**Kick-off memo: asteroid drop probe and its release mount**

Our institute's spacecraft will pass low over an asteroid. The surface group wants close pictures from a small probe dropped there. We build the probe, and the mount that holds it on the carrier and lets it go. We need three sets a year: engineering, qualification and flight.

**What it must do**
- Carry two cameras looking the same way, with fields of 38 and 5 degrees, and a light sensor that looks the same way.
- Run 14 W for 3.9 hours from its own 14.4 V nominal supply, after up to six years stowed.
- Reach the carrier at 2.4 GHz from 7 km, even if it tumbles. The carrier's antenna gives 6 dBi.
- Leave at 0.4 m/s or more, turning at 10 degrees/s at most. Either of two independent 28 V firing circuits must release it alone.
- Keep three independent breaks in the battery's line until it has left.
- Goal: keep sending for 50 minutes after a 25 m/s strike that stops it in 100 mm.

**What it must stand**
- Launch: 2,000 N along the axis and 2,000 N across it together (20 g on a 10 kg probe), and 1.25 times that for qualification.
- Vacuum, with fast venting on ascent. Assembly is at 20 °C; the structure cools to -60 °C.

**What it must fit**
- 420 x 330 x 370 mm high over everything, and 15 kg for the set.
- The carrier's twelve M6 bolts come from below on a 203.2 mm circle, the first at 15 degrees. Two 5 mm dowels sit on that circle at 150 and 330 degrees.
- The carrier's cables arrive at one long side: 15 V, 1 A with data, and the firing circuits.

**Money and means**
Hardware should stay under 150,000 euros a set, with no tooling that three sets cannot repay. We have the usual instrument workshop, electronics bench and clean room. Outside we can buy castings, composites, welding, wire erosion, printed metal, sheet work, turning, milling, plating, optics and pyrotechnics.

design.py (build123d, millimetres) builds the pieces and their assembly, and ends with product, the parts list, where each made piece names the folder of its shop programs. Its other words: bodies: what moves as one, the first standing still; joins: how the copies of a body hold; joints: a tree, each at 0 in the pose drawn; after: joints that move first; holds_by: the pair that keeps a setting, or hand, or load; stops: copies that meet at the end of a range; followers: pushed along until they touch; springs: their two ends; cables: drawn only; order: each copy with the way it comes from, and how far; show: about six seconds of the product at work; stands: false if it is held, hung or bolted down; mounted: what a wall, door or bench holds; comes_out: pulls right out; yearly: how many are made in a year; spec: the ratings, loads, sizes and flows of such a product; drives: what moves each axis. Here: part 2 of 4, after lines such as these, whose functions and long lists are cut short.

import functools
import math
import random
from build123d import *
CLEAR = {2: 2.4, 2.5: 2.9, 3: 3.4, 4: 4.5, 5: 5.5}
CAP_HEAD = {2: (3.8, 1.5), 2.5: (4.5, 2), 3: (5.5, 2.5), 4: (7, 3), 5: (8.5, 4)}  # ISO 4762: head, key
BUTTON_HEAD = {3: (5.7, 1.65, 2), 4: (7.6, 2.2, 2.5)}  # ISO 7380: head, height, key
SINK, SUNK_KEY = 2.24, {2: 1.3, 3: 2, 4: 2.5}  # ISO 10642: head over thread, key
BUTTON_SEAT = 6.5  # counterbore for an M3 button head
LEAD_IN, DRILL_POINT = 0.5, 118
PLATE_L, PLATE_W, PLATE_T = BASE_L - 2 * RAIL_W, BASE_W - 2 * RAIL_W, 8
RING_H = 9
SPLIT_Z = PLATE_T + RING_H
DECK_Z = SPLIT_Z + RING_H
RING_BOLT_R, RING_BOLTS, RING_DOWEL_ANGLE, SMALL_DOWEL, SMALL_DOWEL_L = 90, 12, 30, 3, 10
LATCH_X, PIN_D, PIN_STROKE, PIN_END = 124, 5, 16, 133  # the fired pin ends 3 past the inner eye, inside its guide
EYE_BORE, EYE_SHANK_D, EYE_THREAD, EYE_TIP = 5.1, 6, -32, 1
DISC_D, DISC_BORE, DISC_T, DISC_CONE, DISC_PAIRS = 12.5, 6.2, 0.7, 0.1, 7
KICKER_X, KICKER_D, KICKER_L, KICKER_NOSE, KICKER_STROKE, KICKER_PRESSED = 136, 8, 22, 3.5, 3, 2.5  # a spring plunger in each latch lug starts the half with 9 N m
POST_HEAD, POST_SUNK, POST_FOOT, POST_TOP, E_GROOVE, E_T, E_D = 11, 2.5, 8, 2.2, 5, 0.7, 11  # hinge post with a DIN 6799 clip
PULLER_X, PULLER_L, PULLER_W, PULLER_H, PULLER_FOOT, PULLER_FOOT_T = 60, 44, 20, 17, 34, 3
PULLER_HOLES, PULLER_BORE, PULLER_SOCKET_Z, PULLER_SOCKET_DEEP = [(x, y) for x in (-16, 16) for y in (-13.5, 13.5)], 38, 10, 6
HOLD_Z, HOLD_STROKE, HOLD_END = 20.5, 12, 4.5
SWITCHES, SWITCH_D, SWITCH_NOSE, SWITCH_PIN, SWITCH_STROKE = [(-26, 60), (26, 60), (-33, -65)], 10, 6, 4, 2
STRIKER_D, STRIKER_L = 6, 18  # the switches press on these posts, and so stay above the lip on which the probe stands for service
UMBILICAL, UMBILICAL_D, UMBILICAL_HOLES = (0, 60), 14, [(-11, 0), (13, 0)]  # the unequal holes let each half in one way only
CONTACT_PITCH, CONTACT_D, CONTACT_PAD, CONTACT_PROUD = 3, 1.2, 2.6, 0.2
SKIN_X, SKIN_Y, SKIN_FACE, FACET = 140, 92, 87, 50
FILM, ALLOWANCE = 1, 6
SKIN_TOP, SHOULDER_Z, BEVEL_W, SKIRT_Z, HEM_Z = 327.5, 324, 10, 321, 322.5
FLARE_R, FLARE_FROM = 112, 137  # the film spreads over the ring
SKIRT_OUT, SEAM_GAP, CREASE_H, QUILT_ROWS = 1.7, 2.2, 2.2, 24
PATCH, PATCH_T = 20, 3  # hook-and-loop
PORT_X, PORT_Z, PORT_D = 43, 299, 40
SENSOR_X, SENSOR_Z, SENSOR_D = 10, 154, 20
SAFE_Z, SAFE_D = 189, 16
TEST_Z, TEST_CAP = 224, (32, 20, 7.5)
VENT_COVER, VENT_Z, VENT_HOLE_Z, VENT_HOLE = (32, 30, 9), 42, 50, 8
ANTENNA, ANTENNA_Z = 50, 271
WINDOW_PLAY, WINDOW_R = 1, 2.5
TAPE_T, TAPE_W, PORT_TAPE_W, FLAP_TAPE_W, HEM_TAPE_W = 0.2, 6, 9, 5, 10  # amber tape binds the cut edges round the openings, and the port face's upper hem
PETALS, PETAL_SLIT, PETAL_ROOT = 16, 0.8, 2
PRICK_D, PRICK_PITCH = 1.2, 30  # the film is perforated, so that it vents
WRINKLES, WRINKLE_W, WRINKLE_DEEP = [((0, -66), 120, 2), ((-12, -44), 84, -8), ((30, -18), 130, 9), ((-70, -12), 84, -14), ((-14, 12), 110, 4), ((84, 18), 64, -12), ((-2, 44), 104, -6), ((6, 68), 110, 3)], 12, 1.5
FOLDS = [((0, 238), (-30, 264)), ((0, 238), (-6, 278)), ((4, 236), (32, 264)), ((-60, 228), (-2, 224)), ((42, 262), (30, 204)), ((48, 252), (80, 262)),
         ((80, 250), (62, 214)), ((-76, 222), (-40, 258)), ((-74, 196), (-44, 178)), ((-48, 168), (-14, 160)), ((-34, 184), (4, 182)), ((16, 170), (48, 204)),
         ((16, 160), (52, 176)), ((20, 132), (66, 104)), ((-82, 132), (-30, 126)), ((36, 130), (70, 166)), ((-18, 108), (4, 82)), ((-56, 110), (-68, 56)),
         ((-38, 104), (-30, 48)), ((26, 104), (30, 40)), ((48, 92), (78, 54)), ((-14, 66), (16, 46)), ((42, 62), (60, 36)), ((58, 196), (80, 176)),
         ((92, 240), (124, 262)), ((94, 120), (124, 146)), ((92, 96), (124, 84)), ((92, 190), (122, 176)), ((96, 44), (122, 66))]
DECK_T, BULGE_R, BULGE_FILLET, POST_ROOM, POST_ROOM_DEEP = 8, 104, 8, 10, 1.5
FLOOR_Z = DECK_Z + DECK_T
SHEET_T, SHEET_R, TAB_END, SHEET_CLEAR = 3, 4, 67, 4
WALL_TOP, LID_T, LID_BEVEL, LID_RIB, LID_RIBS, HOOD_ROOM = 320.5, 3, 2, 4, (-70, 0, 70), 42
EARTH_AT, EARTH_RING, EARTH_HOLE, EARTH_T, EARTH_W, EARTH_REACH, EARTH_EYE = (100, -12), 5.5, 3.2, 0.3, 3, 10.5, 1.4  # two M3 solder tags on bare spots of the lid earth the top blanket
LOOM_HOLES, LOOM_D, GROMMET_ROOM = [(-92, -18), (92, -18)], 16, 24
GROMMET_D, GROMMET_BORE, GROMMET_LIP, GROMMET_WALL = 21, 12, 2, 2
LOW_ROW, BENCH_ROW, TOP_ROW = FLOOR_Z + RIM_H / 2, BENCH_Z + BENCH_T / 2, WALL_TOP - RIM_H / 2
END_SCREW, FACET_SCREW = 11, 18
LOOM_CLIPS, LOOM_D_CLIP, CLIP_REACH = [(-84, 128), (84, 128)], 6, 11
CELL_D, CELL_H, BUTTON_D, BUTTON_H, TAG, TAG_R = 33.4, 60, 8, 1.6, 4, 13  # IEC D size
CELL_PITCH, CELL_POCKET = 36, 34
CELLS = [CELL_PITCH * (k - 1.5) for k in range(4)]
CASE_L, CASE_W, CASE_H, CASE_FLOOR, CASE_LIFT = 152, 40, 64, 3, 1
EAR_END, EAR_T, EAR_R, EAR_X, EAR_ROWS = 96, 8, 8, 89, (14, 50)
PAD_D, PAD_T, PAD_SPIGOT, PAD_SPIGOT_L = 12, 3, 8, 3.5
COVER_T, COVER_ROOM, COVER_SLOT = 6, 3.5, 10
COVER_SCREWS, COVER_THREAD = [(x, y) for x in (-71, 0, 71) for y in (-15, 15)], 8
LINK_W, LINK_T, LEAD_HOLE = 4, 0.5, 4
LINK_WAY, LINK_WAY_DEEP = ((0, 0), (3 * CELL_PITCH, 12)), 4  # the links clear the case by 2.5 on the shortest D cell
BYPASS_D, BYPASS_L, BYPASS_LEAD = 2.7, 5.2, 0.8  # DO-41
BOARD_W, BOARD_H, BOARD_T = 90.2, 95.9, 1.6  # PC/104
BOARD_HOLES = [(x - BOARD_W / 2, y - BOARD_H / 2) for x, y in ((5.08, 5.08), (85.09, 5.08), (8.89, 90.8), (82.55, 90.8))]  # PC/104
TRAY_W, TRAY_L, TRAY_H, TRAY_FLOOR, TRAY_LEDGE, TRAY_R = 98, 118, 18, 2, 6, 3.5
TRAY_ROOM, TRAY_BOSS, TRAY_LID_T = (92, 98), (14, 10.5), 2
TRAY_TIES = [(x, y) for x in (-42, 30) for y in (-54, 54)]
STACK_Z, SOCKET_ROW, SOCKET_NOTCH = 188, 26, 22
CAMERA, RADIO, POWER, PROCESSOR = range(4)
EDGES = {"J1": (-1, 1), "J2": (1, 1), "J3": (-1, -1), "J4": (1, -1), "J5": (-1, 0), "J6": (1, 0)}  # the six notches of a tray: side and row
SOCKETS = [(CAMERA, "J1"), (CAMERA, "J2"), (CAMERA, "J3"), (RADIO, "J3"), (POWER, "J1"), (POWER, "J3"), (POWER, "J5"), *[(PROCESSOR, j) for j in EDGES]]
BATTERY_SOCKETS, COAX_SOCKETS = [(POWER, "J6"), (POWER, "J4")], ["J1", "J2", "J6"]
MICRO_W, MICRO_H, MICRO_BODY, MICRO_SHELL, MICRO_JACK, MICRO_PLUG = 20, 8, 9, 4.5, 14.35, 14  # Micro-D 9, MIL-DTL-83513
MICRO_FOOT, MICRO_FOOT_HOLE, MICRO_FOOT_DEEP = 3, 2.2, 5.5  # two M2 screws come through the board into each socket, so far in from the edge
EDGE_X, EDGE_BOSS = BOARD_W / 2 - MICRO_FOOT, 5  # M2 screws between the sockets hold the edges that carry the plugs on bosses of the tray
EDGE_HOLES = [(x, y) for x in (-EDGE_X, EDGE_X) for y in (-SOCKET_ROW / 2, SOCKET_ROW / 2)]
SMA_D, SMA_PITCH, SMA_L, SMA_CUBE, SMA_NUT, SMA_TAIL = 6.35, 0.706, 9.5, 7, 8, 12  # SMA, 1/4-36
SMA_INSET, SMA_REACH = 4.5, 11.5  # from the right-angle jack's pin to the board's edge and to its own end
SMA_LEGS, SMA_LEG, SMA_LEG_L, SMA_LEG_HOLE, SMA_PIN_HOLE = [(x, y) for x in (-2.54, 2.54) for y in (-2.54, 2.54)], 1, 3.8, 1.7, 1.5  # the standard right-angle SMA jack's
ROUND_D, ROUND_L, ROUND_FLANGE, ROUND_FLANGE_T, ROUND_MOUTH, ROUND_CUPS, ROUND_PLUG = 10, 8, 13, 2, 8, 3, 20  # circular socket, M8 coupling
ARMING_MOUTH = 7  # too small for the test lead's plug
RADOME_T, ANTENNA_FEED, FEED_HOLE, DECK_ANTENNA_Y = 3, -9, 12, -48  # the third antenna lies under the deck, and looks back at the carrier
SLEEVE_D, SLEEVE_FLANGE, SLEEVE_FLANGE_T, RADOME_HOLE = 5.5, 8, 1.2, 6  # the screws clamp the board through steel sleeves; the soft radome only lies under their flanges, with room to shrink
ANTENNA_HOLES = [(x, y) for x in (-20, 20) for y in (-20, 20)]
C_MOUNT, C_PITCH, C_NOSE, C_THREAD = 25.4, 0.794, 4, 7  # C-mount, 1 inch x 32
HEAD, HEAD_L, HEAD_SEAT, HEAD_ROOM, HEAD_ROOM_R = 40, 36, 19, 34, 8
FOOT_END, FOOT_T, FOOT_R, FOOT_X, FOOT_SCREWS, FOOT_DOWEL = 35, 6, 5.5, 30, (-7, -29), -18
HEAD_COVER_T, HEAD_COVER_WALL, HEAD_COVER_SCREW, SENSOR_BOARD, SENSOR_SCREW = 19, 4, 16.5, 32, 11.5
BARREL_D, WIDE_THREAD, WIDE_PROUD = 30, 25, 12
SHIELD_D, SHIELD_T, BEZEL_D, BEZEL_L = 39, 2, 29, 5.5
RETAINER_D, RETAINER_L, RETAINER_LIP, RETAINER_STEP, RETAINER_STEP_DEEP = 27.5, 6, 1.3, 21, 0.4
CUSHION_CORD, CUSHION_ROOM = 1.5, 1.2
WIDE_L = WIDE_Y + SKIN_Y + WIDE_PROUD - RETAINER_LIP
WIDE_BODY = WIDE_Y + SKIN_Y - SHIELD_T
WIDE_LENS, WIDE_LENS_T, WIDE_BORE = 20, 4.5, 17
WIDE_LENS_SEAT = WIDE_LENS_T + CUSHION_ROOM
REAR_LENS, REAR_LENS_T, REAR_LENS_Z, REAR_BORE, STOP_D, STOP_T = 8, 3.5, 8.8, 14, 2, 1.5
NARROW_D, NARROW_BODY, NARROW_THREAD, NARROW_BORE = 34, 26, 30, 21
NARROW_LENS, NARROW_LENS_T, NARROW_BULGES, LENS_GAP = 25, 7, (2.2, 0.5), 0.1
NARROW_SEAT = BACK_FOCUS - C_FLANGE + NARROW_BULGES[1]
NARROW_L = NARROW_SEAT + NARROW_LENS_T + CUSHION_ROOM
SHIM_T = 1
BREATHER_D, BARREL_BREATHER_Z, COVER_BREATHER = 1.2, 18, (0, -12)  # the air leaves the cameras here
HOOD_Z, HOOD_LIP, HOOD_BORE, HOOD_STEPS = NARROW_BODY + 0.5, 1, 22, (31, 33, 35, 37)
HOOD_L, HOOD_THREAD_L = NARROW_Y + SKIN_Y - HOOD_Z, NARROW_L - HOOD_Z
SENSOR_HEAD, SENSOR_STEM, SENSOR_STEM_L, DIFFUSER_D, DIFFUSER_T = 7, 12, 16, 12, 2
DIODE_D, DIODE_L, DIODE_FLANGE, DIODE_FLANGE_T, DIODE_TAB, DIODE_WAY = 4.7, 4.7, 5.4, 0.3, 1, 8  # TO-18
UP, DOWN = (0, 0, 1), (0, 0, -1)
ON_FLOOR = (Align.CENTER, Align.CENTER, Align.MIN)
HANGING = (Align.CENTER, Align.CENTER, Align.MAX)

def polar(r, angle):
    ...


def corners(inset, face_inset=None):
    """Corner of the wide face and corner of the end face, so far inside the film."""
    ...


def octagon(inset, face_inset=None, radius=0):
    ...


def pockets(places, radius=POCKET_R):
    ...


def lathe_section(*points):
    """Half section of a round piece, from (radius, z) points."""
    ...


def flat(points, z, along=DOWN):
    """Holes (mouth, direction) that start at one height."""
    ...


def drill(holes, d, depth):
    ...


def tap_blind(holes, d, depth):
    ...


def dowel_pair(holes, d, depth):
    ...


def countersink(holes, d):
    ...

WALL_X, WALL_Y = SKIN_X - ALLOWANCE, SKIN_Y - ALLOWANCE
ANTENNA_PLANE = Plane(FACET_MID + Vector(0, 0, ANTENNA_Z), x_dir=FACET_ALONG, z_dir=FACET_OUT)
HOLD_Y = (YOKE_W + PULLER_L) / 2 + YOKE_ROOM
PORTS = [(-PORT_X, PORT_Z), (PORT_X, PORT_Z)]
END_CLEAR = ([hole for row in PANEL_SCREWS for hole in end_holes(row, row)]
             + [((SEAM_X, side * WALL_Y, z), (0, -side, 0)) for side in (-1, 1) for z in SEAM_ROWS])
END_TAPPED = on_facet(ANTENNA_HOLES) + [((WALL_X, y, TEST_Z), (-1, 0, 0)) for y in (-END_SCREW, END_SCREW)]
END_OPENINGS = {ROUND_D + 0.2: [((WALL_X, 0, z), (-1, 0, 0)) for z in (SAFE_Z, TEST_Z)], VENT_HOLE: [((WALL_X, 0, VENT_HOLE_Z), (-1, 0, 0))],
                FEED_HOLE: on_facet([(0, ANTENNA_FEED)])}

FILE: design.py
def make_end_panel():
    """Three facets and two tabs; at the left end the socket holes stay open as vents."""
    with BuildPart() as wall:
        with BuildSketch(Plane.XY.offset(FLOOR_Z)):
            add(octagon(ALLOWANCE, radius=SHEET_R + SHEET_T))
            add(octagon(ALLOWANCE + SHEET_T, radius=SHEET_R), mode=Mode.SUBTRACT)
            with Locations((TAB_END, 0)):
                Rectangle(SKIN_X, 2 * SKIN_Y, align=(Align.MIN, Align.CENTER), mode=Mode.INTERSECT)
        extrude(amount=WALL_TOP - FLOOR_Z)
        drill(END_CLEAR, SHEET_CLEAR, SHEET_T)
        drill(END_TAPPED, 3, SHEET_T)
        for d, holes in END_OPENINGS.items():
            drill(holes, d, SHEET_T)
    return wall.part


CAP_HOLES = [(-END_SCREW, 0), (END_SCREW, 0)]
TEST_ROOM, TEST_ROOM_DEEP, TEST_SEAT = 14, 3, 4.5
VENT_HOLES, VENT_SEAT = [(x, LOW_ROW - VENT_Z) for x, _ in CAP_HOLES], 5.5
VENT_DUCT, VENT_DUCT_DEEP, VENT_DISH, VENT_DISH_DEEP = ((0, -6), (10, 38)), 4, ((0, 0), (13, 22)), 1.5


def make_test_cap():
    w, h, t = TEST_CAP
    with BuildPart() as cap:
        extrude(pockets([((0, 0), (w, h))], 2), amount=t)
        drill(flat([(0, 0)], 0, UP), TEST_ROOM, TEST_ROOM_DEEP)
        drill(flat(CAP_HOLES, t), CLEAR[3], t)
        drill(flat(CAP_HOLES, t), BUTTON_SEAT, TEST_SEAT)
    return cap.part


def make_vent_cover():
    """A baffle over the vent: the air leaves downward, and no light gets in."""
    w, h, t = VENT_COVER
    with BuildPart() as cover:
        extrude(pockets([((0, 0), (w, h))], 2), amount=t)
        extrude(pockets([VENT_DUCT], 3.5), amount=VENT_DUCT_DEEP, mode=Mode.SUBTRACT)
        with BuildSketch(Plane.XY.offset(t)):
            add(pockets([VENT_DISH], 3.5))
        extrude(amount=-VENT_DISH_DEEP, mode=Mode.SUBTRACT)
        drill(flat(VENT_HOLES, t), CLEAR[3], t)
        drill(flat(VENT_HOLES, t), BUTTON_SEAT, VENT_SEAT)
    return cover.part


# ================================================================ battery
EAR_HOLES = [((side * EAR_X, CASE_W / 2, z), (0, -1, 0)) for side in (-1, 1) for z in EAR_ROWS]
COVER_LEADS, COVER_GROOVE = [(CELLS[0] - TAG_R, 0), (CELLS[-1], 0)], ((0, 0), (CASE_L - 6, COVER_SLOT))


def case_plan():
    with BuildSketch() as plan:
        Rectangle(CASE_L, CASE_W)
        with Locations((0, (CASE_W - EAR_T) / 2)):
            Rectangle(2 * EAR_END, EAR_T)
        fillet([v for v in plan.vertices() if abs(abs(v.X) - CASE_L / 2) < 0.01 and v.Y > 0], EAR_R + 0.5)
        fillet(plan.vertices().group_by(Axis.Y)[0], 3)
    return plan.sketch


def make_battery_case():
    """Anodised round the cells; the outside is left bright, so that it radiates little."""
    with BuildPart() as case:
        extrude(case_plan(), amount=CASE_H)
        drill(flat([(x, 0) for x in CELLS], CASE_H), CELL_POCKET, CASE_H - CASE_FLOOR)
        with BuildSketch(Plane.XY.offset(CASE_H)):
            add(pockets([LINK_WAY], 5.5))
        extrude(amount=-LINK_WAY_DEEP, mode=Mode.SUBTRACT)
        tap_blind(flat(COVER_SCREWS, CASE_H), 3, COVER_THREAD)
        drill(EAR_HOLES, CLEAR[4], EAR_T)
    return case.part


def make_battery_cover():
    with BuildPart() as cover:
        extrude(pockets([((0, 0), (CASE_L, CASE_W))], 3), amount=COVER_T)
        extrude(pockets([COVER_GROOVE], 3.5), amount=COVER_ROOM, mode=Mode.SUBTRACT)
        drill(flat(COVER_SCREWS, COVER_T), CLEAR[3], COVER_T)
        drill(flat(COVER_LEADS, COVER_T), LEAD_HOLE, COVER_T)
    return cover.part


def make_battery_pad():
    """A stand-off between the cold web and the heated case; its spigot keeps the bolt off the web. Four pass 0.03 W/K."""
    bore, spigot = CLEAR[4] / 2, PAD_SPIGOT / 2 - 0.05
    with BuildPart() as pad:
        revolve(lathe_section((bore, -PAD_SPIGOT_L), (spigot - 0.3, -PAD_SPIGOT_L), (spigot, 0.3 - PAD_SPIGOT_L), (spigot, 0), (PAD_D / 2, 0), (PAD_D / 2, PAD_T), (bore, PAD_T)), Axis.Z)
    return pad.part


def make_cell_link():
    with BuildPart() as link:
        with BuildSketch():
            SlotCenterToCenter(CELL_PITCH - TAG_R, LINK_W)
        extrude(amount=LINK_T)
    return link.part


# ================================================================ trays, boards and antennas
def tray_well():
    """The room under the board; four bosses stay in its corners, and four between the sockets."""
    (w, h), (u, v) = TRAY_ROOM, TRAY_BOSS
    with BuildSketch() as plan:
        Rectangle(w, h - 2 * v)
        Rectangle(w - 2 * u, h)
        with GridLocations(w, SOCKET_ROW, 2, 2):
            SlotCenterToCenter(w - 2 * EDGE_X, EDGE_BOSS, mode=Mode.SUBTRACT)
        fillet([corner for corner in plan.vertices() if abs(abs(corner.X) - EDGE_X) > 0.01], TRAY_R)
    return plan.sketch


def make_tray():
    with BuildPart() as tray:
        extrude(pockets([((0, 0), (TRAY_W, TRAY_L))], 3), amount=TRAY_H)
        with BuildSketch(Plane.XY.offset(TRAY_LEDGE)):
            RectangleRounded(*TRAY_ROOM, TRAY_R)
            with GridLocations(0, SOCKET_ROW, 1, 3):
                Rectangle(TRAY_W, SOCKET_NOTCH)
        extrude(amount=TRAY_H, mode=Mode.SUBTRACT)
        with BuildSketch(Plane.XY.offset(TRAY_FLOOR)):
            add(tray_well())
        extrude(amount=TRAY_H, mode=Mode.SUBTRACT)
        drill(flat(BOARD_HOLES, TRAY_LEDGE), 3, TRAY_LEDGE)
        drill(flat(EDGE_HOLES, TRAY_LEDGE), 2, TRAY_LEDGE)
        drill(flat(TRAY_TIES, TRAY_H), CLEAR[4], TRAY_H)
    return tray.part


def make_tray_lid():
    with BuildPart() as lid:
        extrude(pockets([((0, 0), (TRAY_W, TRAY_L))], 3), amount=TRAY_LID_T)
        drill(flat(TRAY_TIES, TRAY_LID_T), CLEAR[4], TRAY_LID_T)
    return lid.part


def board(w, h, radius, holes, d):
    with BuildPart() as pcb:
        extrude(pockets([((0, 0), (w, h))], radius), amount=BOARD_T)
        drill(flat(holes, BOARD_T), d, BOARD_T)
    return pcb.part


SOCKET_FEET = [(-MICRO_FOOT, side * MICRO_JACK / 2) for side in (-1, 1)]


def socket_feet(socket):
    """Where the two screws of the socket in this notch pass the board."""
    side, row = EDGES[socket]
    return [(side * (BOARD_W / 2 + x), row * SOCKET_ROW + y) for x, y in SOCKET_FEET]


def tray_board(tray):
    with BuildPart() as pcb:
        add(board(BOARD_W, BOARD_H, 3, BOARD_HOLES, 3.2))
        drill(flat(EDGE_HOLES, BOARD_T), MICRO_FOOT_HOLE, BOARD_T)
        drill(flat([at for on, socket in SOCKETS + BATTERY_SOCKETS if on == tray for at in socket_feet(socket)], BOARD_T), MICRO_FOOT_HOLE, BOARD_T)
    return pcb.part


def make_power_board():
    return tray_board(POWER)


def make_processor_board():
    return tray_board(PROCESSOR)


def make_camera_board():
    return tray_board(CAMERA)


def make_radio_board():
    pins = [(side * (BOARD_W / 2 - SMA_INSET), row * SOCKET_ROW) for side, row in map(EDGES.get, COAX_SOCKETS)]
    with BuildPart() as pcb:
        add(tray_board(RADIO))
        drill(flat(pins, BOARD_T), SMA_PIN_HOLE, BOARD_T)
        drill(flat([(x + u, y + v) for x, y in pins for u, v in SMA_LEGS], BOARD_T), SMA_LEG_HOLE, BOARD_T)
    return pcb.part


SENSOR_HOLES = [(x, y) for x in (-SENSOR_SCREW, SENSOR_SCREW) for y in (-SENSOR_SCREW, SENSOR_SCREW)]


def make_sensor_board():
    return board(SENSOR_BOARD, SENSOR_BOARD, HEAD_ROOM_R - 1, SENSOR_HOLES, 2.2)


def make_antenna_board():
    return board(ANTENNA, ANTENNA, 2, ANTENNA_HOLES, 3.2)


def make_radome():
    with BuildPart() as radome:
        extrude(pockets([((0, 0), (ANTENNA, ANTENNA))], 2), amount=RADOME_T)
        drill(flat(ANTENNA_HOLES, RADOME_T), RADOME_HOLE, RADOME_T)
    return radome.part


SLEEVE_H = RADOME_T + SLEEVE_FLANGE_T


def make_radome_sleeve():
    """Stands on the antenna board, and takes the screw's countersunk head."""
    bore, shank, flange = CLEAR[3] / 2, SLEEVE_D / 2, SLEEVE_FLANGE / 2
    with BuildPart() as sleeve:
        revolve(lathe_section((bore, 0), (shank - 0.2, 0), (shank, 0.2), (shank, RADOME_T), (flange, RADOME_T), (flange, SLEEVE_H), (bore, SLEEVE_H)), Axis.Z)
        countersink(flat([(0, 0)], SLEEVE_H), 3)
    return sleeve.part


# ================================================================ cameras and light sensor; z looks out through the lens
HEAD_CORNERS = [(x, y) for x in (-HEAD_COVER_SCREW, HEAD_COVER_SCREW) for y in (-HEAD_COVER_SCREW, HEAD_COVER_SCREW)]
HEAD_FEET = [((side * FOOT_X, -HEAD / 2, z), (0, 1, 0)) for side in (-1, 1) for z in FOOT_SCREWS]
HEAD_DOWELS = [((side * FOOT_X, -HEAD / 2, FOOT_DOWEL), (0, 1, 0)) for side in (-1, 1)]
SMALL_THREAD = 6


def head_plan():
    with BuildSketch() as plan:
        Rectangle(HEAD, HEAD)
        with Locations((0, (FOOT_T - HEAD) / 2)):
            Rectangle(2 * FOOT_END, FOOT_T)
        fillet([v for v in plan.vertices() if abs(abs(v.X) - HEAD / 2) < 0.01 and v.Y < 0], FOOT_R)
        fillet(plan.vertices().group_by(Axis.Y)[-1], 2)
    return plan.sketch


def make_camera_head():
    with BuildPart() as head:
        extrude(head_plan(), amount=-HEAD_L)
        with BuildSketch(Plane.XY.offset(-HEAD_SEAT)):
            RectangleRounded(HEAD_ROOM, HEAD_ROOM, HEAD_ROOM_R)
        extrude(amount=-HEAD_L, mode=Mode.SUBTRACT)
        drill(flat([(0, 0)], 0), C_MOUNT, C_THREAD)
        drill(flat([(0, 0)], 0), round(C_MOUNT - C_PITCH, 1), HEAD_L)
        tap_blind(flat(SENSOR_HOLES, -HEAD_SEAT, UP), 2, SMALL_THREAD)
        tap_blind(flat(HEAD_CORNERS, -HEAD_L, UP), 2.5, SMALL_THREAD + 1)
        drill(HEAD_FEET, CLEAR[4], FOOT_T)
        dowel_pair(HEAD_DOWELS, SMALL_DOWEL, FOOT_T)
    return head.part


def make_camera_cover():
    """A cup, with room for the sensor board's plug and a loop of its lead."""
    with BuildPart() as cover:
        extrude(pockets([((0, 0), (HEAD, HEAD))], 2), amount=HEAD_COVER_T)
        extrude(pockets([((0, 0), (HEAD_ROOM, HEAD_ROOM))], HEAD_ROOM_R), amount=HEAD_COVER_T - HEAD_COVER_WALL, mode=Mode.SUBTRACT)
        drill(flat(HEAD_CORNERS, HEAD_COVER_T), CLEAR[2.5], HEAD_COVER_T)
        drill(flat([(0, 0)], HEAD_COVER_T), ROUND_D, HEAD_COVER_T)
        drill(flat([COVER_BREATHER], HEAD_COVER_T), BREATHER_D, HEAD_COVER_T)
    return cover.part


RELIEF, RELIEF_DEEP, LENS_LEAD_IN = 1.5, 0.6, 0.3  # behind a lens thread; at a lens seat's mouth
C_ROOT = C_MOUNT / 2 - RELIEF_DEEP
C_END = SHIM_T - RELIEF
C_MOUNT_NOSE = [(C_ROOT, -C_NOSE), (C_MOUNT / 2, RELIEF_DEEP - C_NOSE), (C_MOUNT / 2, C_END), (C_ROOT, C_END), (C_ROOT, SHIM_T)]
BARREL_BREATHER, BARREL_WALL = [((BARREL_D / 2, 0, BARREL_BREATHER_Z), (-1, 0, 0))], (BARREL_D - WIDE_BORE) / 2


def make_focus_shim():
    with BuildPart() as shim:
        Cylinder(BARREL_D / 2, SHIM_T, align=ON_FLOOR)
        Cylinder(C_MOUNT / 2 + 0.15, SHIM_T, align=ON_FLOOR, mode=Mode.SUBTRACT)
    return shim.part


def make_wide_barrel():
    thread, seat, rear = WIDE_THREAD / 2, (WIDE_LENS + LENS_GAP) / 2, (REAR_LENS + LENS_GAP) / 2
    with BuildPart() as barrel:
        revolve(lathe_section(*C_MOUNT_NOSE, (BARREL_D / 2, SHIM_T), (BARREL_D / 2, WIDE_BODY), (thread, WIDE_BODY), (thread, WIDE_L - RELIEF_DEEP),
                              (thread - RELIEF_DEEP, WIDE_L), (seat + LENS_LEAD_IN, WIDE_L), (seat, WIDE_L - LENS_LEAD_IN),
                              (seat, WIDE_L - WIDE_LENS_SEAT), (WIDE_BORE / 2, WIDE_L - WIDE_LENS_SEAT), (WIDE_BORE / 2, REAR_LENS_Z + STOP_T), (STOP_D / 2, REAR_LENS_Z + STOP_T),
                              (STOP_D / 2, REAR_LENS_Z), (rear, REAR_LENS_Z), (rear, REAR_LENS_Z - REAR_LENS_T), (REAR_BORE / 2, REAR_LENS_Z - REAR_LENS_T),
                              (REAR_BORE / 2, -C_NOSE)), Axis.Z)
        drill(BARREL_BREATHER, BREATHER_D, BARREL_WALL + 1)
    return barrel.part


def make_light_shield():
    with BuildPart() as shield:
        Cylinder(SHIELD_D / 2, SHIELD_T, align=ON_FLOOR)
        Cylinder(WIDE_THREAD / 2 + 0.1, SHIELD_T, align=ON_FLOOR, mode=Mode.SUBTRACT)
    return shield.part


def make_bezel():
    with BuildPart() as bezel:
        Cylinder(BEZEL_D / 2, BEZEL_L, align=ON_FLOOR)
        chamfer(bezel.edges().filter_by(GeomType.CIRCLE).sort_by(Axis.Z)[-1], 0.8)
        Cylinder(WIDE_THREAD / 2, BEZEL_L, align=ON_FLOOR, mode=Mode.SUBTRACT)
    return bezel.part


RETAINER_THREAD_L = RETAINER_L - RETAINER_LIP


def make_lens_retainer():
    """Screws over the wide barrel until its lip meets the barrel's end."""
    outside, thread, bore, step = RETAINER_D / 2, WIDE_THREAD / 2, WIDE_BORE / 2, RETAINER_L - RETAINER_STEP_DEEP
    with BuildPart() as ring:
        revolve(lathe_section((thread, 0), (outside, 0), (outside, RETAINER_L - LEAD_IN), (outside - LEAD_IN, RETAINER_L), (RETAINER_STEP / 2, RETAINER_L), (RETAINER_STEP / 2, step),
                              (bore, step), (bore, RETAINER_THREAD_L), (thread, RETAINER_THREAD_L)), Axis.Z)
    return ring.part


def make_narrow_barrel():
    thread, root, seat = NARROW_THREAD / 2, NARROW_THREAD / 2 - RELIEF_DEEP, (NARROW_LENS + LENS_GAP) / 2
    with BuildPart() as barrel:
        revolve(lathe_section(*C_MOUNT_NOSE, (NARROW_D / 2, SHIM_T), (NARROW_D / 2, NARROW_BODY), (root, NARROW_BODY), (root, NARROW_BODY + RELIEF),
                              (thread, NARROW_BODY + RELIEF), (thread, NARROW_L - RELIEF_DEEP), (root, NARROW_L), (seat + LENS_LEAD_IN, NARROW_L),
                              (seat, NARROW_L - LENS_LEAD_IN), (seat, NARROW_SEAT), (NARROW_BORE / 2, NARROW_SEAT), (NARROW_BORE / 2, -C_NOSE)), Axis.Z)
    return barrel.part


def hood_steps():
    """The light-trapping steps, from the lip outward: (radius, z)."""
    start = HOOD_THREAD_L + HOOD_LIP
    rise = (HOOD_L - start) / len(HOOD_STEPS)
    return [(d / 2, start + rise * (k + end)) for k, d in enumerate(HOOD_STEPS) for end in (0, 1)]


def make_hood():
    """Its lip meets the barrel's end, and keeps the lens in."""
    with BuildPart() as hood:
        revolve(lathe_section((SHIELD_D / 2, HOOD_L), (SHIELD_D / 2, 0), (NARROW_THREAD / 2, 0), (NARROW_THREAD / 2, HOOD_THREAD_L), (HOOD_BORE / 2, HOOD_THREAD_L),
                              (HOOD_BORE / 2, HOOD_THREAD_L + HOOD_LIP), *hood_steps()), Axis.Z)
    return hood.part


def make_sensor_housing():
    """The photodiode comes from behind, and its flange stops at z = 0."""
    stem, seat, bore, way = SENSOR_STEM / 2, (DIFFUSER_D + LENS_GAP) / 2, (DIODE_D + LENS_GAP) / 2, DIODE_WAY / 2
    with BuildPart() as housing:
        revolve(lathe_section((way, -SENSOR_STEM_L), (stem - 0.7, -SENSOR_STEM_L), (stem, 0.7 - SENSOR_STEM_L), (stem, 0), (SENSOR_D / 2, 0), (SENSOR_D / 2, SENSOR_HEAD - 1),
                              (SENSOR_D / 2 - 1, SENSOR_HEAD), (seat, SENSOR_HEAD), (seat, SENSOR_HEAD - DIFFUSER_T), (bore, SENSOR_HEAD - DIFFUSER_T), (bore, 0), (way, 0)), Axis.Z)
    return housing.part


# ================================================================ blankets
# A place on the side blankets is (s, z): s runs round the body from the middle of the port face toward +x.
SKIN_END = corners(0)[1][1]
FACET_L = (SKIN_X - SKIN_FACE) / math.cos(math.radians(FACET))
S_FACET, S_SEAM, S_END, S_BACK = SKIN_FACE, SKIN_FACE + FACET_L / 2, SKIN_FACE + FACET_L, SKIN_FACE + FACET_L + 2 * SKIN_END
QUILT_Z = [DECK_Z + (HEM_Z - DECK_Z) * k / QUILT_ROWS for k in range(QUILT_ROWS + 1)]
MESH = QUILT_Z[1] - QUILT_Z[0]


def steps(a, b, count):
    return [a + (b - a) * k / count for k in range(count)]


WIDE_COLUMNS = [*steps(2.2 - S_END, -S_FACET, 6), *steps(-S_FACET, S_FACET, 14), *steps(S_FACET, S_SEAM, 3), S_SEAM]
END_COLUMNS = [*steps(S_SEAM + SEAM_GAP, S_END, 3), *steps(S_END, S_BACK, 4), S_BACK]
WIDE_SEATS, END_SEATS = [(9, 15), (17, 12), (3, 4), (3, 13)], [(5, 4), (5, 10), (5, 22)]  # column and row of each hook-and-loop patch


def skin_at(s):
    """Place on the film's outline, and the way out of it; at a corner that way is the mitre."""
    side, s = math.copysign(1, s), abs(s)
    face, facet, end = Vector(0, -1), Vector(*polar(1, FACET - 90)), Vector(1, 0)
    at = (Vector(s, -SKIN_Y) if s <= S_FACET else Vector(SKIN_FACE, -SKIN_Y) + Vector(*polar(s - S_FACET, FACET)) if s <= S_END
          else Vector(SKIN_X, s - S_END - SKIN_END))
    ways = [way for way, a, b in ((face, 0, S_FACET), (facet, S_FACET, S_END), (end, S_END, math.inf)) if a - 0.01 < s < b + 0.01]
    out = (ways[0] + ways[-1]) / (1 + ways[0].dot(ways[-1]))
    return Vector(side * at.X, at.Y), Vector(side * out.X, out.Y)


def flare(s, z):
    """How far the film stands off the wide face where it spreads over the ring."""
    corner = Vector(SKIN_FACE, SKIN_Y)
    touch = math.atan2(SKIN_FACE, SKIN_Y) - math.acos(FLARE_R / corner.length)
    y = math.sqrt(FLARE_R**2 - s**2) if abs(s) < FLARE_R * math.sin(touch) else (FLARE_R - abs(s) * math.sin(touch)) / math.cos(touch)
    return max(y - SKIN_Y, 0) * (max(FLARE_FROM - z, 0) / (FLARE_FROM - DECK_Z)) ** 1.4

def quilt_nodes(columns, seats, taped, folds, seed):
    """Rows of (s, z, lift) of a crinkled blanket. It is smooth at its patches and where it is taped round an opening (s, z, reach)."""
    chance, rows = random.Random(seed), []
    for j, z0 in enumerate(QUILT_Z):
        rows.append([])
        for i, s0 in enumerate(columns):
            s, z, lift = s0, z0, chance.uniform(-0.8, 0.4) * CREASE_H
            edge = i in (0, len(columns) - 1) or any(abs(abs(s) - corner) < 0.01 for corner in (S_FACET, S_END))
            if any(abs(i - a) <= 1 and abs(j - b) <= 1 for a, b in seats):
                lift = FILM + PATCH_T - ALLOWANCE
            elif j == QUILT_ROWS or any(math.hypot(max(abs(s - a) - MESH, 0), max(abs(z - b) - MESH, 0)) < reach for a, b, reach in taped):
                lift = 0
            elif edge or j == 0:
                lift = 0 if i in (0, len(columns) - 1) else lift / 3
            else:
                s, z = s + chance.uniform(-3, 3), z + chance.uniform(-3, 3)
                for a, b in folds:
                    start, run = Vector(*a), Vector(*b) - Vector(*a)
                    on = start + run * min(max((Vector(s0, z0) - start).dot(run) / run.length**2, 0), 1)
                    if (on - Vector(s0, z0)).length < 6.5:
                        s, z, lift = s0 + 0.7 * (on.X - s0), z0 + 0.7 * (on.Y - z0), CREASE_H
            rows[-1].append((s, z, lift))
    return rows


def quilt_faces(nodes):
    """Rows of points on the outer and on the inner face."""
    outer, inner = [], []
    for row in nodes:
        outer.append([]), inner.append([])
        for i, (s, z, lift) in enumerate(row):
            at, out = skin_at(s)
            at += out * (lift + flare(s, z)) + Vector(0, 0, z)
            across = Vector(1, 0) if row[0][0] > 0 else Vector(0, 1)  # the upright edges are trimmed along the draw
            outer[-1].append(at), inner[-1].append(at - (across / across.dot(out) if i in (0, len(row) - 1) else out) * FILM)
    return outer, inner


def faceted(nodes, front, back):
    """The solid between two nets of points; each mesh is split along its higher diagonal, so that folds stay sharp."""
    rows, columns, triangles = len(front) - 1, len(front[0]) - 1, []
    area = lambda a, b, c: (b[0] - a[0]) * (c[1] - a[1]) - (b[1] - a[1]) * (c[0] - a[0])
    for j in range(rows):
        for i in range(columns):
            a, b, c, d = (j, i), (j, i + 1), (j + 1, i + 1), (j + 1, i)
            stout = lambda pair: min(area(*[nodes[p][q] for p, q in t]) for t in pair) > 50
            ridge = lambda pair: sum(nodes[p][q][2] for p, q in set(pair[0]) & set(pair[1]))
            for t in max([(a, b, c), (a, c, d)], [(a, b, d), (b, c, d)], key=lambda pair: (stout(pair), ridge(pair))):
                triangles += [[front[p][q] for p, q in t], [back[p][q] for p, q in t[::-1]]]
    rim = [(0, i) for i in range(columns)] + [(j, columns) for j in range(rows)] + [(rows, i) for i in range(columns, 0, -1)] + [(j, 0) for j in range(rows, 0, -1)]
    for (p, q), (u, v) in zip(rim, rim[1:] + rim[:1]):
        triangles += [[front[u][v], front[p][q], back[p][q]], [front[u][v], back[p][q], back[u][v]]]
    return Solid(Shell([Face(Wire.make_polygon(t)) for t in triangles]))


S_ANTENNA, S_MIDDLE = -S_SEAM, S_END + SKIN_END
ANTENNA_TAPE = [(S_ANTENNA, ANTENNA_Z, 0.85 * ANTENNA)]
PORT_TAPE = [(x, z, PORT_D / 2 + PORT_TAPE_W) for x, z in PORTS] + [(x, SKIRT_Z, FILM) for x in (-SKIN_FACE, 0, SKIN_FACE)]
QUILTS = {
    "front": (WIDE_COLUMNS, WIDE_SEATS, PORT_TAPE + [(SENSOR_X, SENSOR_Z, SENSOR_D / 2 + TAPE_W)] + ANTENNA_TAPE, FOLDS, 1),
    "rear": (WIDE_COLUMNS, WIDE_SEATS, ANTENNA_TAPE, FOLDS, 2),
    "right": (END_COLUMNS, END_SEATS, [(S_MIDDLE, z, 18) for z in (VENT_Z, SAFE_Z, TEST_Z)], [((130, z), (166, z + 24)) for z in (60, 110, 170, 230, 270)], 3),
    "left": (END_COLUMNS, END_SEATS, [], [((130, z), (166, z + 24)) for z in (60, 110, 170, 230, 270)], 4),
}


def quilt(name):
    nodes = quilt_nodes(*QUILTS[name])
    return faceted(nodes, *quilt_faces(nodes))


def antenna_window():
    """The window in the left facet, on the plane of the wall behind it."""
    with BuildSketch(Plane(Rot(0, 0, 180) * ANTENNA_PLANE.location)) as window:
        RectangleRounded(ANTENNA + 2 * WINDOW_PLAY, ANTENNA + 2 * WINDOW_PLAY, WINDOW_R)
    return window.sketch


END_WINDOWS = [((0, TEST_Z), (TEST_CAP[0] + 2 * WINDOW_PLAY, TEST_CAP[1] + 2 * WINDOW_PLAY)),
               ((0, VENT_Z - WINDOW_R), (VENT_COVER[0] + 2 * WINDOW_PLAY, VENT_COVER[1] + 2 * WINDOW_PLAY + 2 * WINDOW_R))]


PRICKS = [(x, z) for j in range(9) for i in range(5 - j % 2) for x, z in [(PRICK_PITCH * (i - 2 + j % 2 / 2), DECK_Z + PRICK_PITCH * (j + 0.5))]
          if math.hypot(x - SENSOR_X, z - SENSOR_Z) > SENSOR_D and all(math.hypot(x - a, z - b) > 0.7 * PORT_D for a, b in PORTS)]
PRICK_HOLES = [((x, -SKIN_Y - flare(x, z) - CREASE_H - FILM, z), (0, 1, 0)) for x, z in PRICKS]
PRICK_DEEP = 2 * CREASE_H + 3 * FILM


def make_front_blanket():
    with BuildPart() as blanket:
        add(quilt("front"))
        extrude(antenna_window(), amount=2 * ALLOWANCE, mode=Mode.SUBTRACT)
        drill(PRICK_HOLES, PRICK_D, PRICK_DEEP)
        with BuildSketch(Plane.XZ):
            with Locations(*PORTS):
                Circle(PORT_D / 2)
            with Locations((SENSOR_X, SENSOR_Z)):
                Circle((SENSOR_D + WINDOW_PLAY) / 2)
        extrude(amount=SKIN_X, mode=Mode.SUBTRACT)
    return blanket.part


def make_rear_blanket():
    with BuildPart() as blanket:
        add(quilt("rear"))
        extrude(antenna_window(), amount=2 * ALLOWANCE, mode=Mode.SUBTRACT)
        drill(PRICK_HOLES, PRICK_D, PRICK_DEEP)
    return blanket.part


def make_right_blanket():
    with BuildPart() as blanket:
        add(quilt("right"))
        with BuildSketch(Plane.YZ.offset(WALL_X)):
            add(pockets(END_WINDOWS, WINDOW_R))
            with Locations((0, SAFE_Z)):
                Circle(SAFE_D / 2 + WINDOW_PLAY)
        extrude(amount=2 * ALLOWANCE, mode=Mode.SUBTRACT)
    return blanket.part


def make_left_blanket():
    with BuildPart() as blanket:
        add(quilt("left"))
    return blanket.part


def crown(under=0, drop=0):
    """The bevelled top, so far under its outer face, with its skirt so much longer."""
    rows = [(under - SKIRT_OUT - 0.3 - 0.1 * drop, SKIRT_Z - drop), (0.95 * under - SKIRT_OUT, SHOULDER_Z - 0.7 * under), (BEVEL_W + 0.15 * under, SKIN_TOP - under)]
    with BuildPart() as top:
        loft([Plane.XY.offset(z) * octagon(inset) for inset, z in rows], ruled=True)
        for at, length, angle in WRINKLES:
            place = Pos(*at, SKIN_TOP - under) * Rot(0, 0, angle)
            with BuildSketch(Plane(place)) as mouth:
                Polygon((-length / 2, 0), (0, -WRINKLE_W / 2), (length / 2, 0), (0, WRINKLE_W / 2), align=None)
            loft([mouth.sketch, Vertex(*at, SKIN_TOP - under - WRINKLE_DEEP)], mode=Mode.SUBTRACT)
    return top.part


def make_top_blanket():
    with BuildPart() as blanket:
        add(crown())
        add(crown(FILM, drop=1), mode=Mode.SUBTRACT)
    return blanket.part


def petals(hole, width, slits=range(PETALS)):
    """A collar of tape round a hole, slit from its rim so that it lies down on the film."""
    with BuildSketch() as collar:
        Circle(hole / 2 + width)
        with Locations(*[Rot(0, 0, 360 * k / PETALS) * Pos(hole / 2 + PETAL_ROOT + width / 2, 0) for k in slits]):
            SlotOverall(width, PETAL_SLIT, mode=Mode.SUBTRACT)
        Circle(hole / 2, mode=Mode.SUBTRACT)
    return collar.sketch


def make_port_tape():
    """A collar round each port, and the strip along the hem under the top blanket's skirt; the origin lies between the ports."""
    top, collar = SKIRT_Z - PORT_Z, petals(PORT_D, PORT_TAPE_W, range(PETALS // 2, PETALS + 1))
    with BuildPart() as tape:
        with BuildSketch():
            with Locations((0, top)):
                Rectangle(2 * (SKIN_FACE - FILM), HEM_TAPE_W, align=(Align.CENTER, Align.MAX))
            with GridLocations(2 * PORT_X, 0, 2, 1):
                add(collar)
                Circle(PORT_D / 2, mode=Mode.SUBTRACT)
            with Locations((0, top)):
                Rectangle(2 * SKIN_FACE, PORT_D, align=(Align.CENTER, Align.MIN), mode=Mode.SUBTRACT)
        extrude(amount=TAPE_T)
    return tape.part


def make_sensor_tape():
    with BuildPart() as tape:
        extrude(petals(SENSOR_D + WINDOW_PLAY, TAPE_W), amount=TAPE_T)
    return tape.part


def flap_tape(at, size):
    """Round a window of the right blanket, as far as the film reaches; the origin lies in the window's middle."""
    with BuildPart() as tape:
        with BuildSketch():
            RectangleRounded(size[0] + 2 * FLAP_TAPE_W, size[1] + 2 * FLAP_TAPE_W, 1)
            RectangleRounded(*size, WINDOW_R, mode=Mode.SUBTRACT)
            with Locations((0, DECK_Z - at[1])):
                Rectangle(2 * SKIN_END, DECK_Z, align=(Align.CENTER, Align.MAX), mode=Mode.SUBTRACT)
        extrude(amount=TAPE_T)
    return tape.part


def make_cap_tape():
    return flap_tape(*END_WINDOWS[0])


def make_vent_tape():
    return flap_tape(*END_WINDOWS[1])


def make_plug_tape():
    hole = SAFE_D + 2 * WINDOW_PLAY
    with BuildPart() as tape:
        with BuildSketch():
            RectangleRounded(hole + 2 * TAPE_W, hole + 2 * TAPE_W, 1)
            Circle(hole / 2, mode=Mode.SUBTRACT)
        extrude(amount=TAPE_T)
    return tape.part


def make_antenna_tape():
    window = ANTENNA + 2 * WINDOW_PLAY
    with BuildPart() as tape:
        with BuildSketch():
            RectangleRounded(window + 2 * TAPE_W, window + 2 * TAPE_W, 1)
            RectangleRounded(window, window, WINDOW_R, mode=Mode.SUBTRACT)
        extrude(amount=TAPE_T)
    return tape.part


def patch_places(columns, seats):
    places = [(*skin_at(columns[i]), QUILT_Z[j]) for i, j in seats]
    return [Location(Plane(at - out * ALLOWANCE + Vector(0, 0, z), x_dir=(0, 0, 1), z_dir=out)) for at, out, z in places]


# ================================================================ bought parts
def screw(d, length, head, key, key_from, key_deep):
    with BuildPart() as part:
        revolve(lathe_section((0, -length), (0.38 * d, -length), (d / 2, 0.12 * d - length), *head), Axis.Z)
        with BuildSketch(Plane.XY.offset(key_from)):
            RegularPolygon(key / 2, 6, major_radius=False)
        extrude(amount=-key_deep, mode=Mode.SUBTRACT)
    return part.part


@functools.cache
def cap_screw(d, length):
    head, key = CAP_HEAD[d]
    return screw(d, length, [(d / 2, 0), (head / 2, 0), (head / 2, 0.9 * d), (0.45 * head, d), (0, d)], key, d, 0.55 * d)


@functools.cache
def button_screw(d, length):
    head, high, key = BUTTON_HEAD[d]
    return screw(d, length, [(d / 2, 0), (head / 2, 0), (head / 2, 0.15 * high), (0.45 * head, 0.4 * high), (0.23 * head, high), (0, high)], key, high, 0.6 * high)


@functools.cache
def sunk_screw(d, length):
    return screw(d, length, [(d / 2, (1 - SINK) * d / 2), (SINK * d / 2, 0), (0, 0)], SUNK_KEY[d], 0, 0.45 * d)


def hexagon(d, flats, high):
    with BuildPart() as nut:
        with BuildSketch():
            RegularPolygon(flats / 2, 6, major_radius=False)
            Circle(d / 2, mode=Mode.SUBTRACT)
        extrude(amount=high)
    return nut.part


def rod(d, length, edge=0):
    with BuildPart() as pin:
        Cylinder(d / 2, length, align=ON_FLOOR)
        if edge:
            chamfer(pin.edges().filter_by(GeomType.CIRCLE), edge)
    return pin.part


def make_tension_nut():
    with BuildPart() as nut:
        add(hexagon(EYE_SHANK_D, 10, 5.2))
        revolve(lathe_section((EYE_SHANK_D / 2, 5.2), (4.7, 5.2), (4, 7), (EYE_SHANK_D / 2, 7)), Axis.Z)
    return nut.part


def make_earth_tag():
    """Its tail lies along +x."""
    with BuildPart() as tag:
        with BuildSketch():
            Circle(EARTH_RING / 2)
            SlotCenterPoint((EARTH_REACH / 2, 0), (EARTH_REACH, 0), EARTH_W)
            Circle(EARTH_HOLE / 2, mode=Mode.SUBTRACT)
            with Locations((EARTH_REACH, 0)):
                Circle(EARTH_EYE / 2, mode=Mode.SUBTRACT)
        extrude(amount=EARTH_T)
    return tag.part


def o_ring(bore):
    with BuildPart() as ring:
        Torus((bore + CUSHION_CORD) / 2, CUSHION_CORD / 2)
    return ring.part


def make_disc_spring():
    """As loaded, with a third of its cone left; the inner edge stands on z = 0."""
    with BuildPart() as disc:
        revolve(lathe_section((DISC_BORE / 2, 0), (DISC_D / 2, DISC_CONE), (DISC_D / 2, DISC_CONE + DISC_T), (DISC_BORE / 2, DISC_T)), Axis.Z)
    return disc.part


KICKER_LIP, KICKER_KEY = 0.15 * KICKER_D, 2.5


def make_kicker():
    """The sleeve of a spring plunger; z = 0 at its nose."""
    with BuildPart() as body:
        Cylinder(KICKER_D / 2, KICKER_L, align=HANGING)
        chamfer(body.edges().filter_by(GeomType.CIRCLE), 0.1 * KICKER_D)
        drill(flat([(0, 0)], 0), KICKER_NOSE + 0.1, KICKER_LIP)
        drill(flat([(0, 0)], -KICKER_LIP), KICKER_NOSE + 0.16 * KICKER_D, 0.7 * KICKER_L)
        with BuildSketch(Plane.XY.offset(-KICKER_L)):
            RegularPolygon(KICKER_KEY / 2, 6, major_radius=False)
        extrude(amount=KICKER_KEY, mode=Mode.SUBTRACT)
    return body.part


def make_kicker_pin():
    """Fully out, in the sleeve's coordinates."""
    with BuildPart() as pin:
        with Locations((0, 0, (KICKER_STROKE - KICKER_LIP) / 2)):
            Cylinder(KICKER_NOSE / 2, KICKER_STROKE + KICKER_LIP)
        fillet(pin.edges().filter_by(GeomType.CIRCLE).sort_by(Axis.Z)[-1], 0.42 * KICKER_NOSE)
        with Locations((0, 0, -KICKER_LIP - 0.1 * KICKER_D - 0.01)):
            Cylinder(KICKER_NOSE / 2 + 0.07 * KICKER_D, 0.2 * KICKER_D + 0.02)
    return pin.part


def make_grommet():
    """z = 0 on the bench's top."""
    bore, groove, lip, under = GROMMET_BORE / 2, LOOM_D / 2, GROMMET_D / 2, -GROMMET_WALL
    with BuildPart() as grommet:
        revolve(lathe_section((bore, GROMMET_LIP), (lip, GROMMET_LIP), (lip, 0), (groove, 0), (groove, under), (lip, under), (lip, under - GROMMET_LIP), (bore, under - GROMMET_LIP)), Axis.Z)
        fillet(grommet.edges().filter_by(GeomType.CIRCLE).group_by(Axis.Z)[0] + grommet.edges().filter_by(GeomType.CIRCLE).group_by(Axis.Z)[-1], 1)
    return grommet.part


def slab(w, h, t):
    with BuildPart() as part:
        Box(w, h, t, align=ON_FLOOR)
    return part.part


def make_e_clip():
    with BuildPart() as clip:
        with BuildSketch():
            Circle(E_D / 2)
            Circle(E_GROOVE / 2, mode=Mode.SUBTRACT)
            Rectangle(E_D, 0.82 * E_GROOVE, align=(Align.MIN, Align.CENTER), mode=Mode.SUBTRACT)
        extrude(amount=E_T)
    return clip.part


INITIATOR_PORTS = [((0, side * PULLER_W / 2, PULLER_SOCKET_Z), (0, -side, 0)) for side in (1, -1)]


def puller(pin_z):
    """The pin stands out toward +x, so high over the floor; the prime initiator's socket looks along +y, the redundant one's along -y."""
    with BuildPart() as case:
        Box(PULLER_L, PULLER_FOOT, PULLER_FOOT_T, align=ON_FLOOR)
        extrude(pockets([((0, 0), (PULLER_L, PULLER_W))], 2), amount=PULLER_H)
        drill(flat(PULLER_HOLES, PULLER_FOOT_T), CLEAR[3], PULLER_FOOT_T)
        drill([((PULLER_L / 2, 0, pin_z - PLATE_T), (-1, 0, 0))], PIN_D, PULLER_BORE)
        drill(INITIATOR_PORTS, ROUND_MOUTH, PULLER_SOCKET_DEEP)
    return case.part


def make_pin_puller():
    return puller(SPLIT_Z)


def make_hold_down_puller():
    return puller(HOLD_Z)


PIN_L = PIN_END - PULLER_X - PULLER_L / 2 + PULLER_BORE - PIN_STROKE
HOLD_L = HOLD_END + HOLD_Y - PULLER_L / 2 + PULLER_BORE - HOLD_STROKE


def make_release_pin():
    return rod(PIN_D - 0.04, PIN_L, 0.4)


def make_hold_down_pin():
    return rod(PIN_D - 0.04, HOLD_L, 0.4)


def make_switch():
    """A sealed plunger switch, screwed into the deck from below; z = 0 at its shoulder."""
    with BuildPart() as body:
        with BuildSketch():
            RegularPolygon(6, 6, major_radius=False)
        extrude(amount=-3)
        Cylinder(SWITCH_D / 2, SWITCH_NOSE, align=HANGING)
        Cylinder(SWITCH_D / 2, DECK_T, align=ON_FLOOR)
        with Locations((-2, 0, DECK_T), (2, 0, DECK_T)):
            Box(0.5, 2, 3, align=ON_FLOOR)
        drill(flat([(0, 0)], -SWITCH_NOSE, UP), SWITCH_PIN + 0.06, SWITCH_NOSE)
        drill(flat([(0, 0)], -SWITCH_STROKE - 2, UP), SWITCH_PIN + 2.06, SWITCH_STROKE + 2.5)
    return body.part


def make_switch_plunger():
    with BuildPart() as plunger:
        Cylinder(SWITCH_PIN / 2, DECK_Z - STRIKER_L - 0.5, align=ON_FLOOR)
        with Locations((0, 0, DECK_Z - STRIKER_L - 2)):
            Cylinder(SWITCH_PIN / 2 + 1, 1.5, align=ON_FLOOR)
    return plunger.part


def umbilical_flange():
    (left, _), (right, _) = UMBILICAL_HOLES
    with BuildSketch() as plan:
        SlotCenterPoint(((left + right) / 2, 0), (right - 3, 0), UMBILICAL_D)
        with Locations(*UMBILICAL_HOLES):
            Circle(CLEAR[3] / 2, mode=Mode.SUBTRACT)
    return plan.sketch


def make_umbilical_target():
    """The probe's half of the umbilical, with nine gold pads; z = 0 on its flange, and its spigot stands in the deck."""
    with BuildPart() as body:
        extrude(umbilical_flange(), amount=-PULLER_FOOT_T)
        Cylinder(UMBILICAL_D / 2, RING_H - CONTACT_PROUD, align=HANGING)
        with GridLocations(CONTACT_PITCH, CONTACT_PITCH, 3, 3):
            Cylinder(CONTACT_PAD / 2, RING_H, align=HANGING)
        Cylinder(UMBILICAL_D / 2 - 0.025, DECK_T, align=ON_FLOOR)
        Cylinder(ROUND_MOUTH / 2, DECK_T + ROUND_CUPS, align=ON_FLOOR)
    return body.part


def make_umbilical_head():
    """The carrier's half, with nine spring contacts."""
    with BuildPart() as body:
        extrude(umbilical_flange(), amount=PULLER_FOOT_T)
        Cylinder(UMBILICAL_D / 2, RING_H - 1, align=ON_FLOOR)
        with GridLocations(CONTACT_PITCH, CONTACT_PITCH, 3, 3):
            Cylinder(CONTACT_D / 2, RING_H, align=ON_FLOOR)
    return body.part


def panel_socket(mouth):
    """z = 0 under its flange; the plug comes from +z."""
    with BuildPart() as socket:
        Cylinder(ROUND_FLANGE / 2, ROUND_FLANGE_T, align=ON_FLOOR)
        Cylinder(ROUND_D / 2, ROUND_L, align=HANGING)
        Cylinder(3, ROUND_L + ROUND_CUPS, align=HANGING)
        drill(flat([(0, 0)], ROUND_FLANGE_T), mouth, 7)
    return socket.part


def make_round_socket():
    return panel_socket(ROUND_MOUTH)


def make_arming_socket():
    """The battery stands on its contacts: they are recessed, and it takes the safe plug only."""
    return panel_socket(ARMING_MOUTH)


def make_round_plug():
    with BuildPart() as plug:
        revolve(lathe_section((0, -5), (ROUND_MOUTH / 2, -5), (ROUND_MOUTH / 2, 0), (6, 0), (6, 7), (4.5, 7), (4.5, 14), (2.5, ROUND_PLUG), (0, ROUND_PLUG)), Axis.Z)
    return plug.part


def blind_plug(d, mouth):
    with BuildPart() as plug:
        revolve(lathe_section((0, -5), (mouth / 2, -5), (mouth / 2, 0), (d / 2, 0), (d / 2, 5), (d / 2 - 1, 6), (0, 6)), Axis.Z)
    return plug.part


def make_safe_plug():
    """Its bridge is part of the battery's line: with the plug out, the probe is dead."""
    return blind_plug(SAFE_D, ARMING_MOUTH)


def make_shorting_plug():
    """Shorts two initiators to their shield until the carrier's firing cable takes its place."""
    return blind_plug(ROUND_FLANGE - 1, ROUND_MOUTH)


def d_shell(grow=0):
    with BuildSketch(Plane.YZ) as shell:
        with Locations((0, MICRO_H / 2)):
            Trapezoid(8.5 + 2 * grow, 4.7 + 2 * grow, 80)
        fillet(shell.vertices(), 1 + grow)
    return shell.sketch


def keyed_shell(grow=0):
    """Of the batteries' connectors: oblong with a key, so that it mates with no Micro-D."""
    with BuildSketch(Plane.YZ) as shell:
        with Locations((0, MICRO_H / 2)):
            Rectangle(9 + 2 * grow, 4 + 2 * grow)
        with Locations((2, MICRO_H / 2 + 2)):
            Rectangle(1.5 + 2 * grow, 2 + 2 * grow)
    return shell.sketch


def jack_screws(x, along):
    return [((x, side * MICRO_JACK / 2, MICRO_H / 2), (along, 0, 0)) for side in (-1, 1)]


def edge_socket(shell):
    """Right-angle: the origin lies on the board's edge, the plug comes from +x."""
    with BuildPart() as socket:
        Box(MICRO_BODY, MICRO_W, MICRO_H, align=(Align.MAX, Align.CENTER, Align.MIN))
        extrude(shell(0.6), amount=MICRO_SHELL)
        with Locations(*[Plane(at, z_dir=along) for at, along in jack_screws(0, 1)]):
            Cylinder(1.9, MICRO_SHELL, align=ON_FLOOR)
        extrude(shell(0.05), amount=MICRO_SHELL, mode=Mode.SUBTRACT)
        drill(jack_screws(MICRO_SHELL, -1), 2, MICRO_SHELL + 1)
        drill(flat(SOCKET_FEET, 0, UP), 2, MICRO_FOOT_DEEP)
    return socket.part


def edge_plug(shell):
    """In the socket's coordinates, with its two captive jack screws."""
    with BuildPart() as plug:
        with BuildSketch():
            a, b = MICRO_SHELL, MICRO_SHELL + MICRO_PLUG
            Polygon((a, -MICRO_W / 2), (a + 4, -MICRO_W / 2), (a + 4, -5), (b, -3.5), (b, 3.5), (a + 4, 5), (a + 4, MICRO_W / 2), (a, MICRO_W / 2), align=None)
        extrude(amount=MICRO_H)
        extrude(Pos(MICRO_SHELL, 0) * shell(), amount=0.5 - MICRO_SHELL)
        with Locations(*[Plane(at, z_dir=along) for at, along in jack_screws(MICRO_SHELL, 1)]):
            Cylinder(1.8, 7, align=ON_FLOOR)
            Cylinder(1, MICRO_SHELL - 0.5, align=HANGING)
    return plug.part


def make_board_socket():
    return edge_socket(d_shell)


def make_loom_plug():
    return edge_plug(d_shell)


def make_battery_socket():
    return edge_socket(keyed_shell)


def make_battery_plug():
    return edge_plug(keyed_shell)


def make_antenna_jack():
    with BuildPart() as jack:
        Box(SMA_CUBE, SMA_CUBE, 2, align=ON_FLOOR)
        Cylinder(SMA_D / 2, SMA_L, align=ON_FLOOR)
    return jack.part


def make_radio_jack():
    """Right-angle SMA: the origin lies on its pin, the plug comes from +x."""
    with BuildPart() as jack:
        Box(SMA_CUBE, SMA_CUBE, MICRO_H, align=ON_FLOOR)
        with Locations(Plane((0, 0, MICRO_H / 2), z_dir=(1, 0, 0))):
            Cylinder(SMA_D / 2, SMA_REACH, align=ON_FLOOR)
        with Locations(*SMA_LEGS):
            Box(SMA_LEG, SMA_LEG, SMA_LEG_L, align=HANGING)
        Cylinder(0.6, SMA_LEG_L, align=HANGING)
    return jack.part


def make_coax_plug():
    """Right-angle SMA: z = 0 on the jack's end, the cable leaves along +x."""
    with BuildPart() as plug:
        with BuildSketch(Plane.XY.offset(-4)):
            RegularPolygon(SMA_NUT / 2, 6, major_radius=False)
        extrude(amount=6)
        with Locations((0, 0, 2)):
            Box(SMA_CUBE, SMA_CUBE, SMA_CUBE, align=ON_FLOOR)
        with Locations(Plane((0, 0, 2 + SMA_CUBE / 2), z_dir=(1, 0, 0))):
            Cylinder(2, SMA_TAIL, align=ON_FLOOR)
        drill(flat([(0, 0)], 0), SMA_D, 4)
    return plug.part


def make_cell():
    """The button is plus; minus is brought up by a tag on the can's shoulder."""
    with BuildPart() as cell:
        Cylinder(CELL_D / 2, CELL_H, align=ON_FLOOR)
        with Locations((0, 0, CELL_H)):
            Cylinder(BUTTON_D / 2, BUTTON_H, align=ON_FLOOR)
            with Locations((-TAG_R, 0)):
                Box(TAG, TAG, BUTTON_H, align=ON_FLOOR)
    return cell.part


def make_bypass_diode():
    """Lies on a cell's top from its tag to its button, and carries the string's current past it when it is spent."""
    start, end = TAG / 2 - TAG_R, -BUTTON_D / 2
    with BuildPart() as diode:
        with Locations(Plane(((start + end) / 2, 0, BYPASS_D / 2), z_dir=(1, 0, 0))):
            Cylinder(BYPASS_D / 2, BYPASS_L)
            Cylinder(BYPASS_LEAD / 2, end - start)
    return diode.part


def make_photodiode():
    """z = 0 on its flange."""
    with BuildPart() as can:
        Cylinder(DIODE_D / 2, DIODE_L, align=ON_FLOOR)
        Cylinder(DIODE_FLANGE / 2, DIODE_FLANGE_T, align=HANGING)
        Box(DIODE_FLANGE / 2 + DIODE_TAB, DIODE_TAB, DIODE_FLANGE_T, align=(Align.MIN, Align.CENTER, Align.MAX))
    return can.part


def lens(d, edge, clear, front, back):
    """Round glass with ground lands; front and back are the bulges of its faces, minus where hollow."""
    with BuildPart() as glass:
        with BuildSketch(Plane.XZ):
            with BuildLine():
                Polyline((clear / 2, 0), (d / 2, 0), (d / 2, edge), (clear / 2, edge))
                for z, bulge in ((edge, front), (0, -back)):
                    TangentArc((0, z + bulge), (clear / 2, z), tangent=(1, 0)) if bulge else Line((0, z), (clear / 2, z))
                Line((0, -back), (0, edge + front))
            make_face()
        revolve(axis=Axis.Z)
    return glass.part


CLIP_BAND = 1.2


def make_loom_clip():
    """A P-clip, drawn shut; the loom runs along y."""
    r = LOOM_D_CLIP / 2
    with BuildPart() as clip:
        with BuildSketch(Plane.XZ):
            Rectangle(CLIP_REACH + 5, 2 * CLIP_BAND, align=Align.MIN)
            with Locations((0, r + CLIP_BAND)):
                Circle(r + CLIP_BAND)
                Circle(r, mode=Mode.SUBTRACT)
        extrude(amount=5, both=True)
        drill(flat([(CLIP_REACH, 0)], 0, UP), 4.4, 2 * CLIP_BAND)
    return clip.part
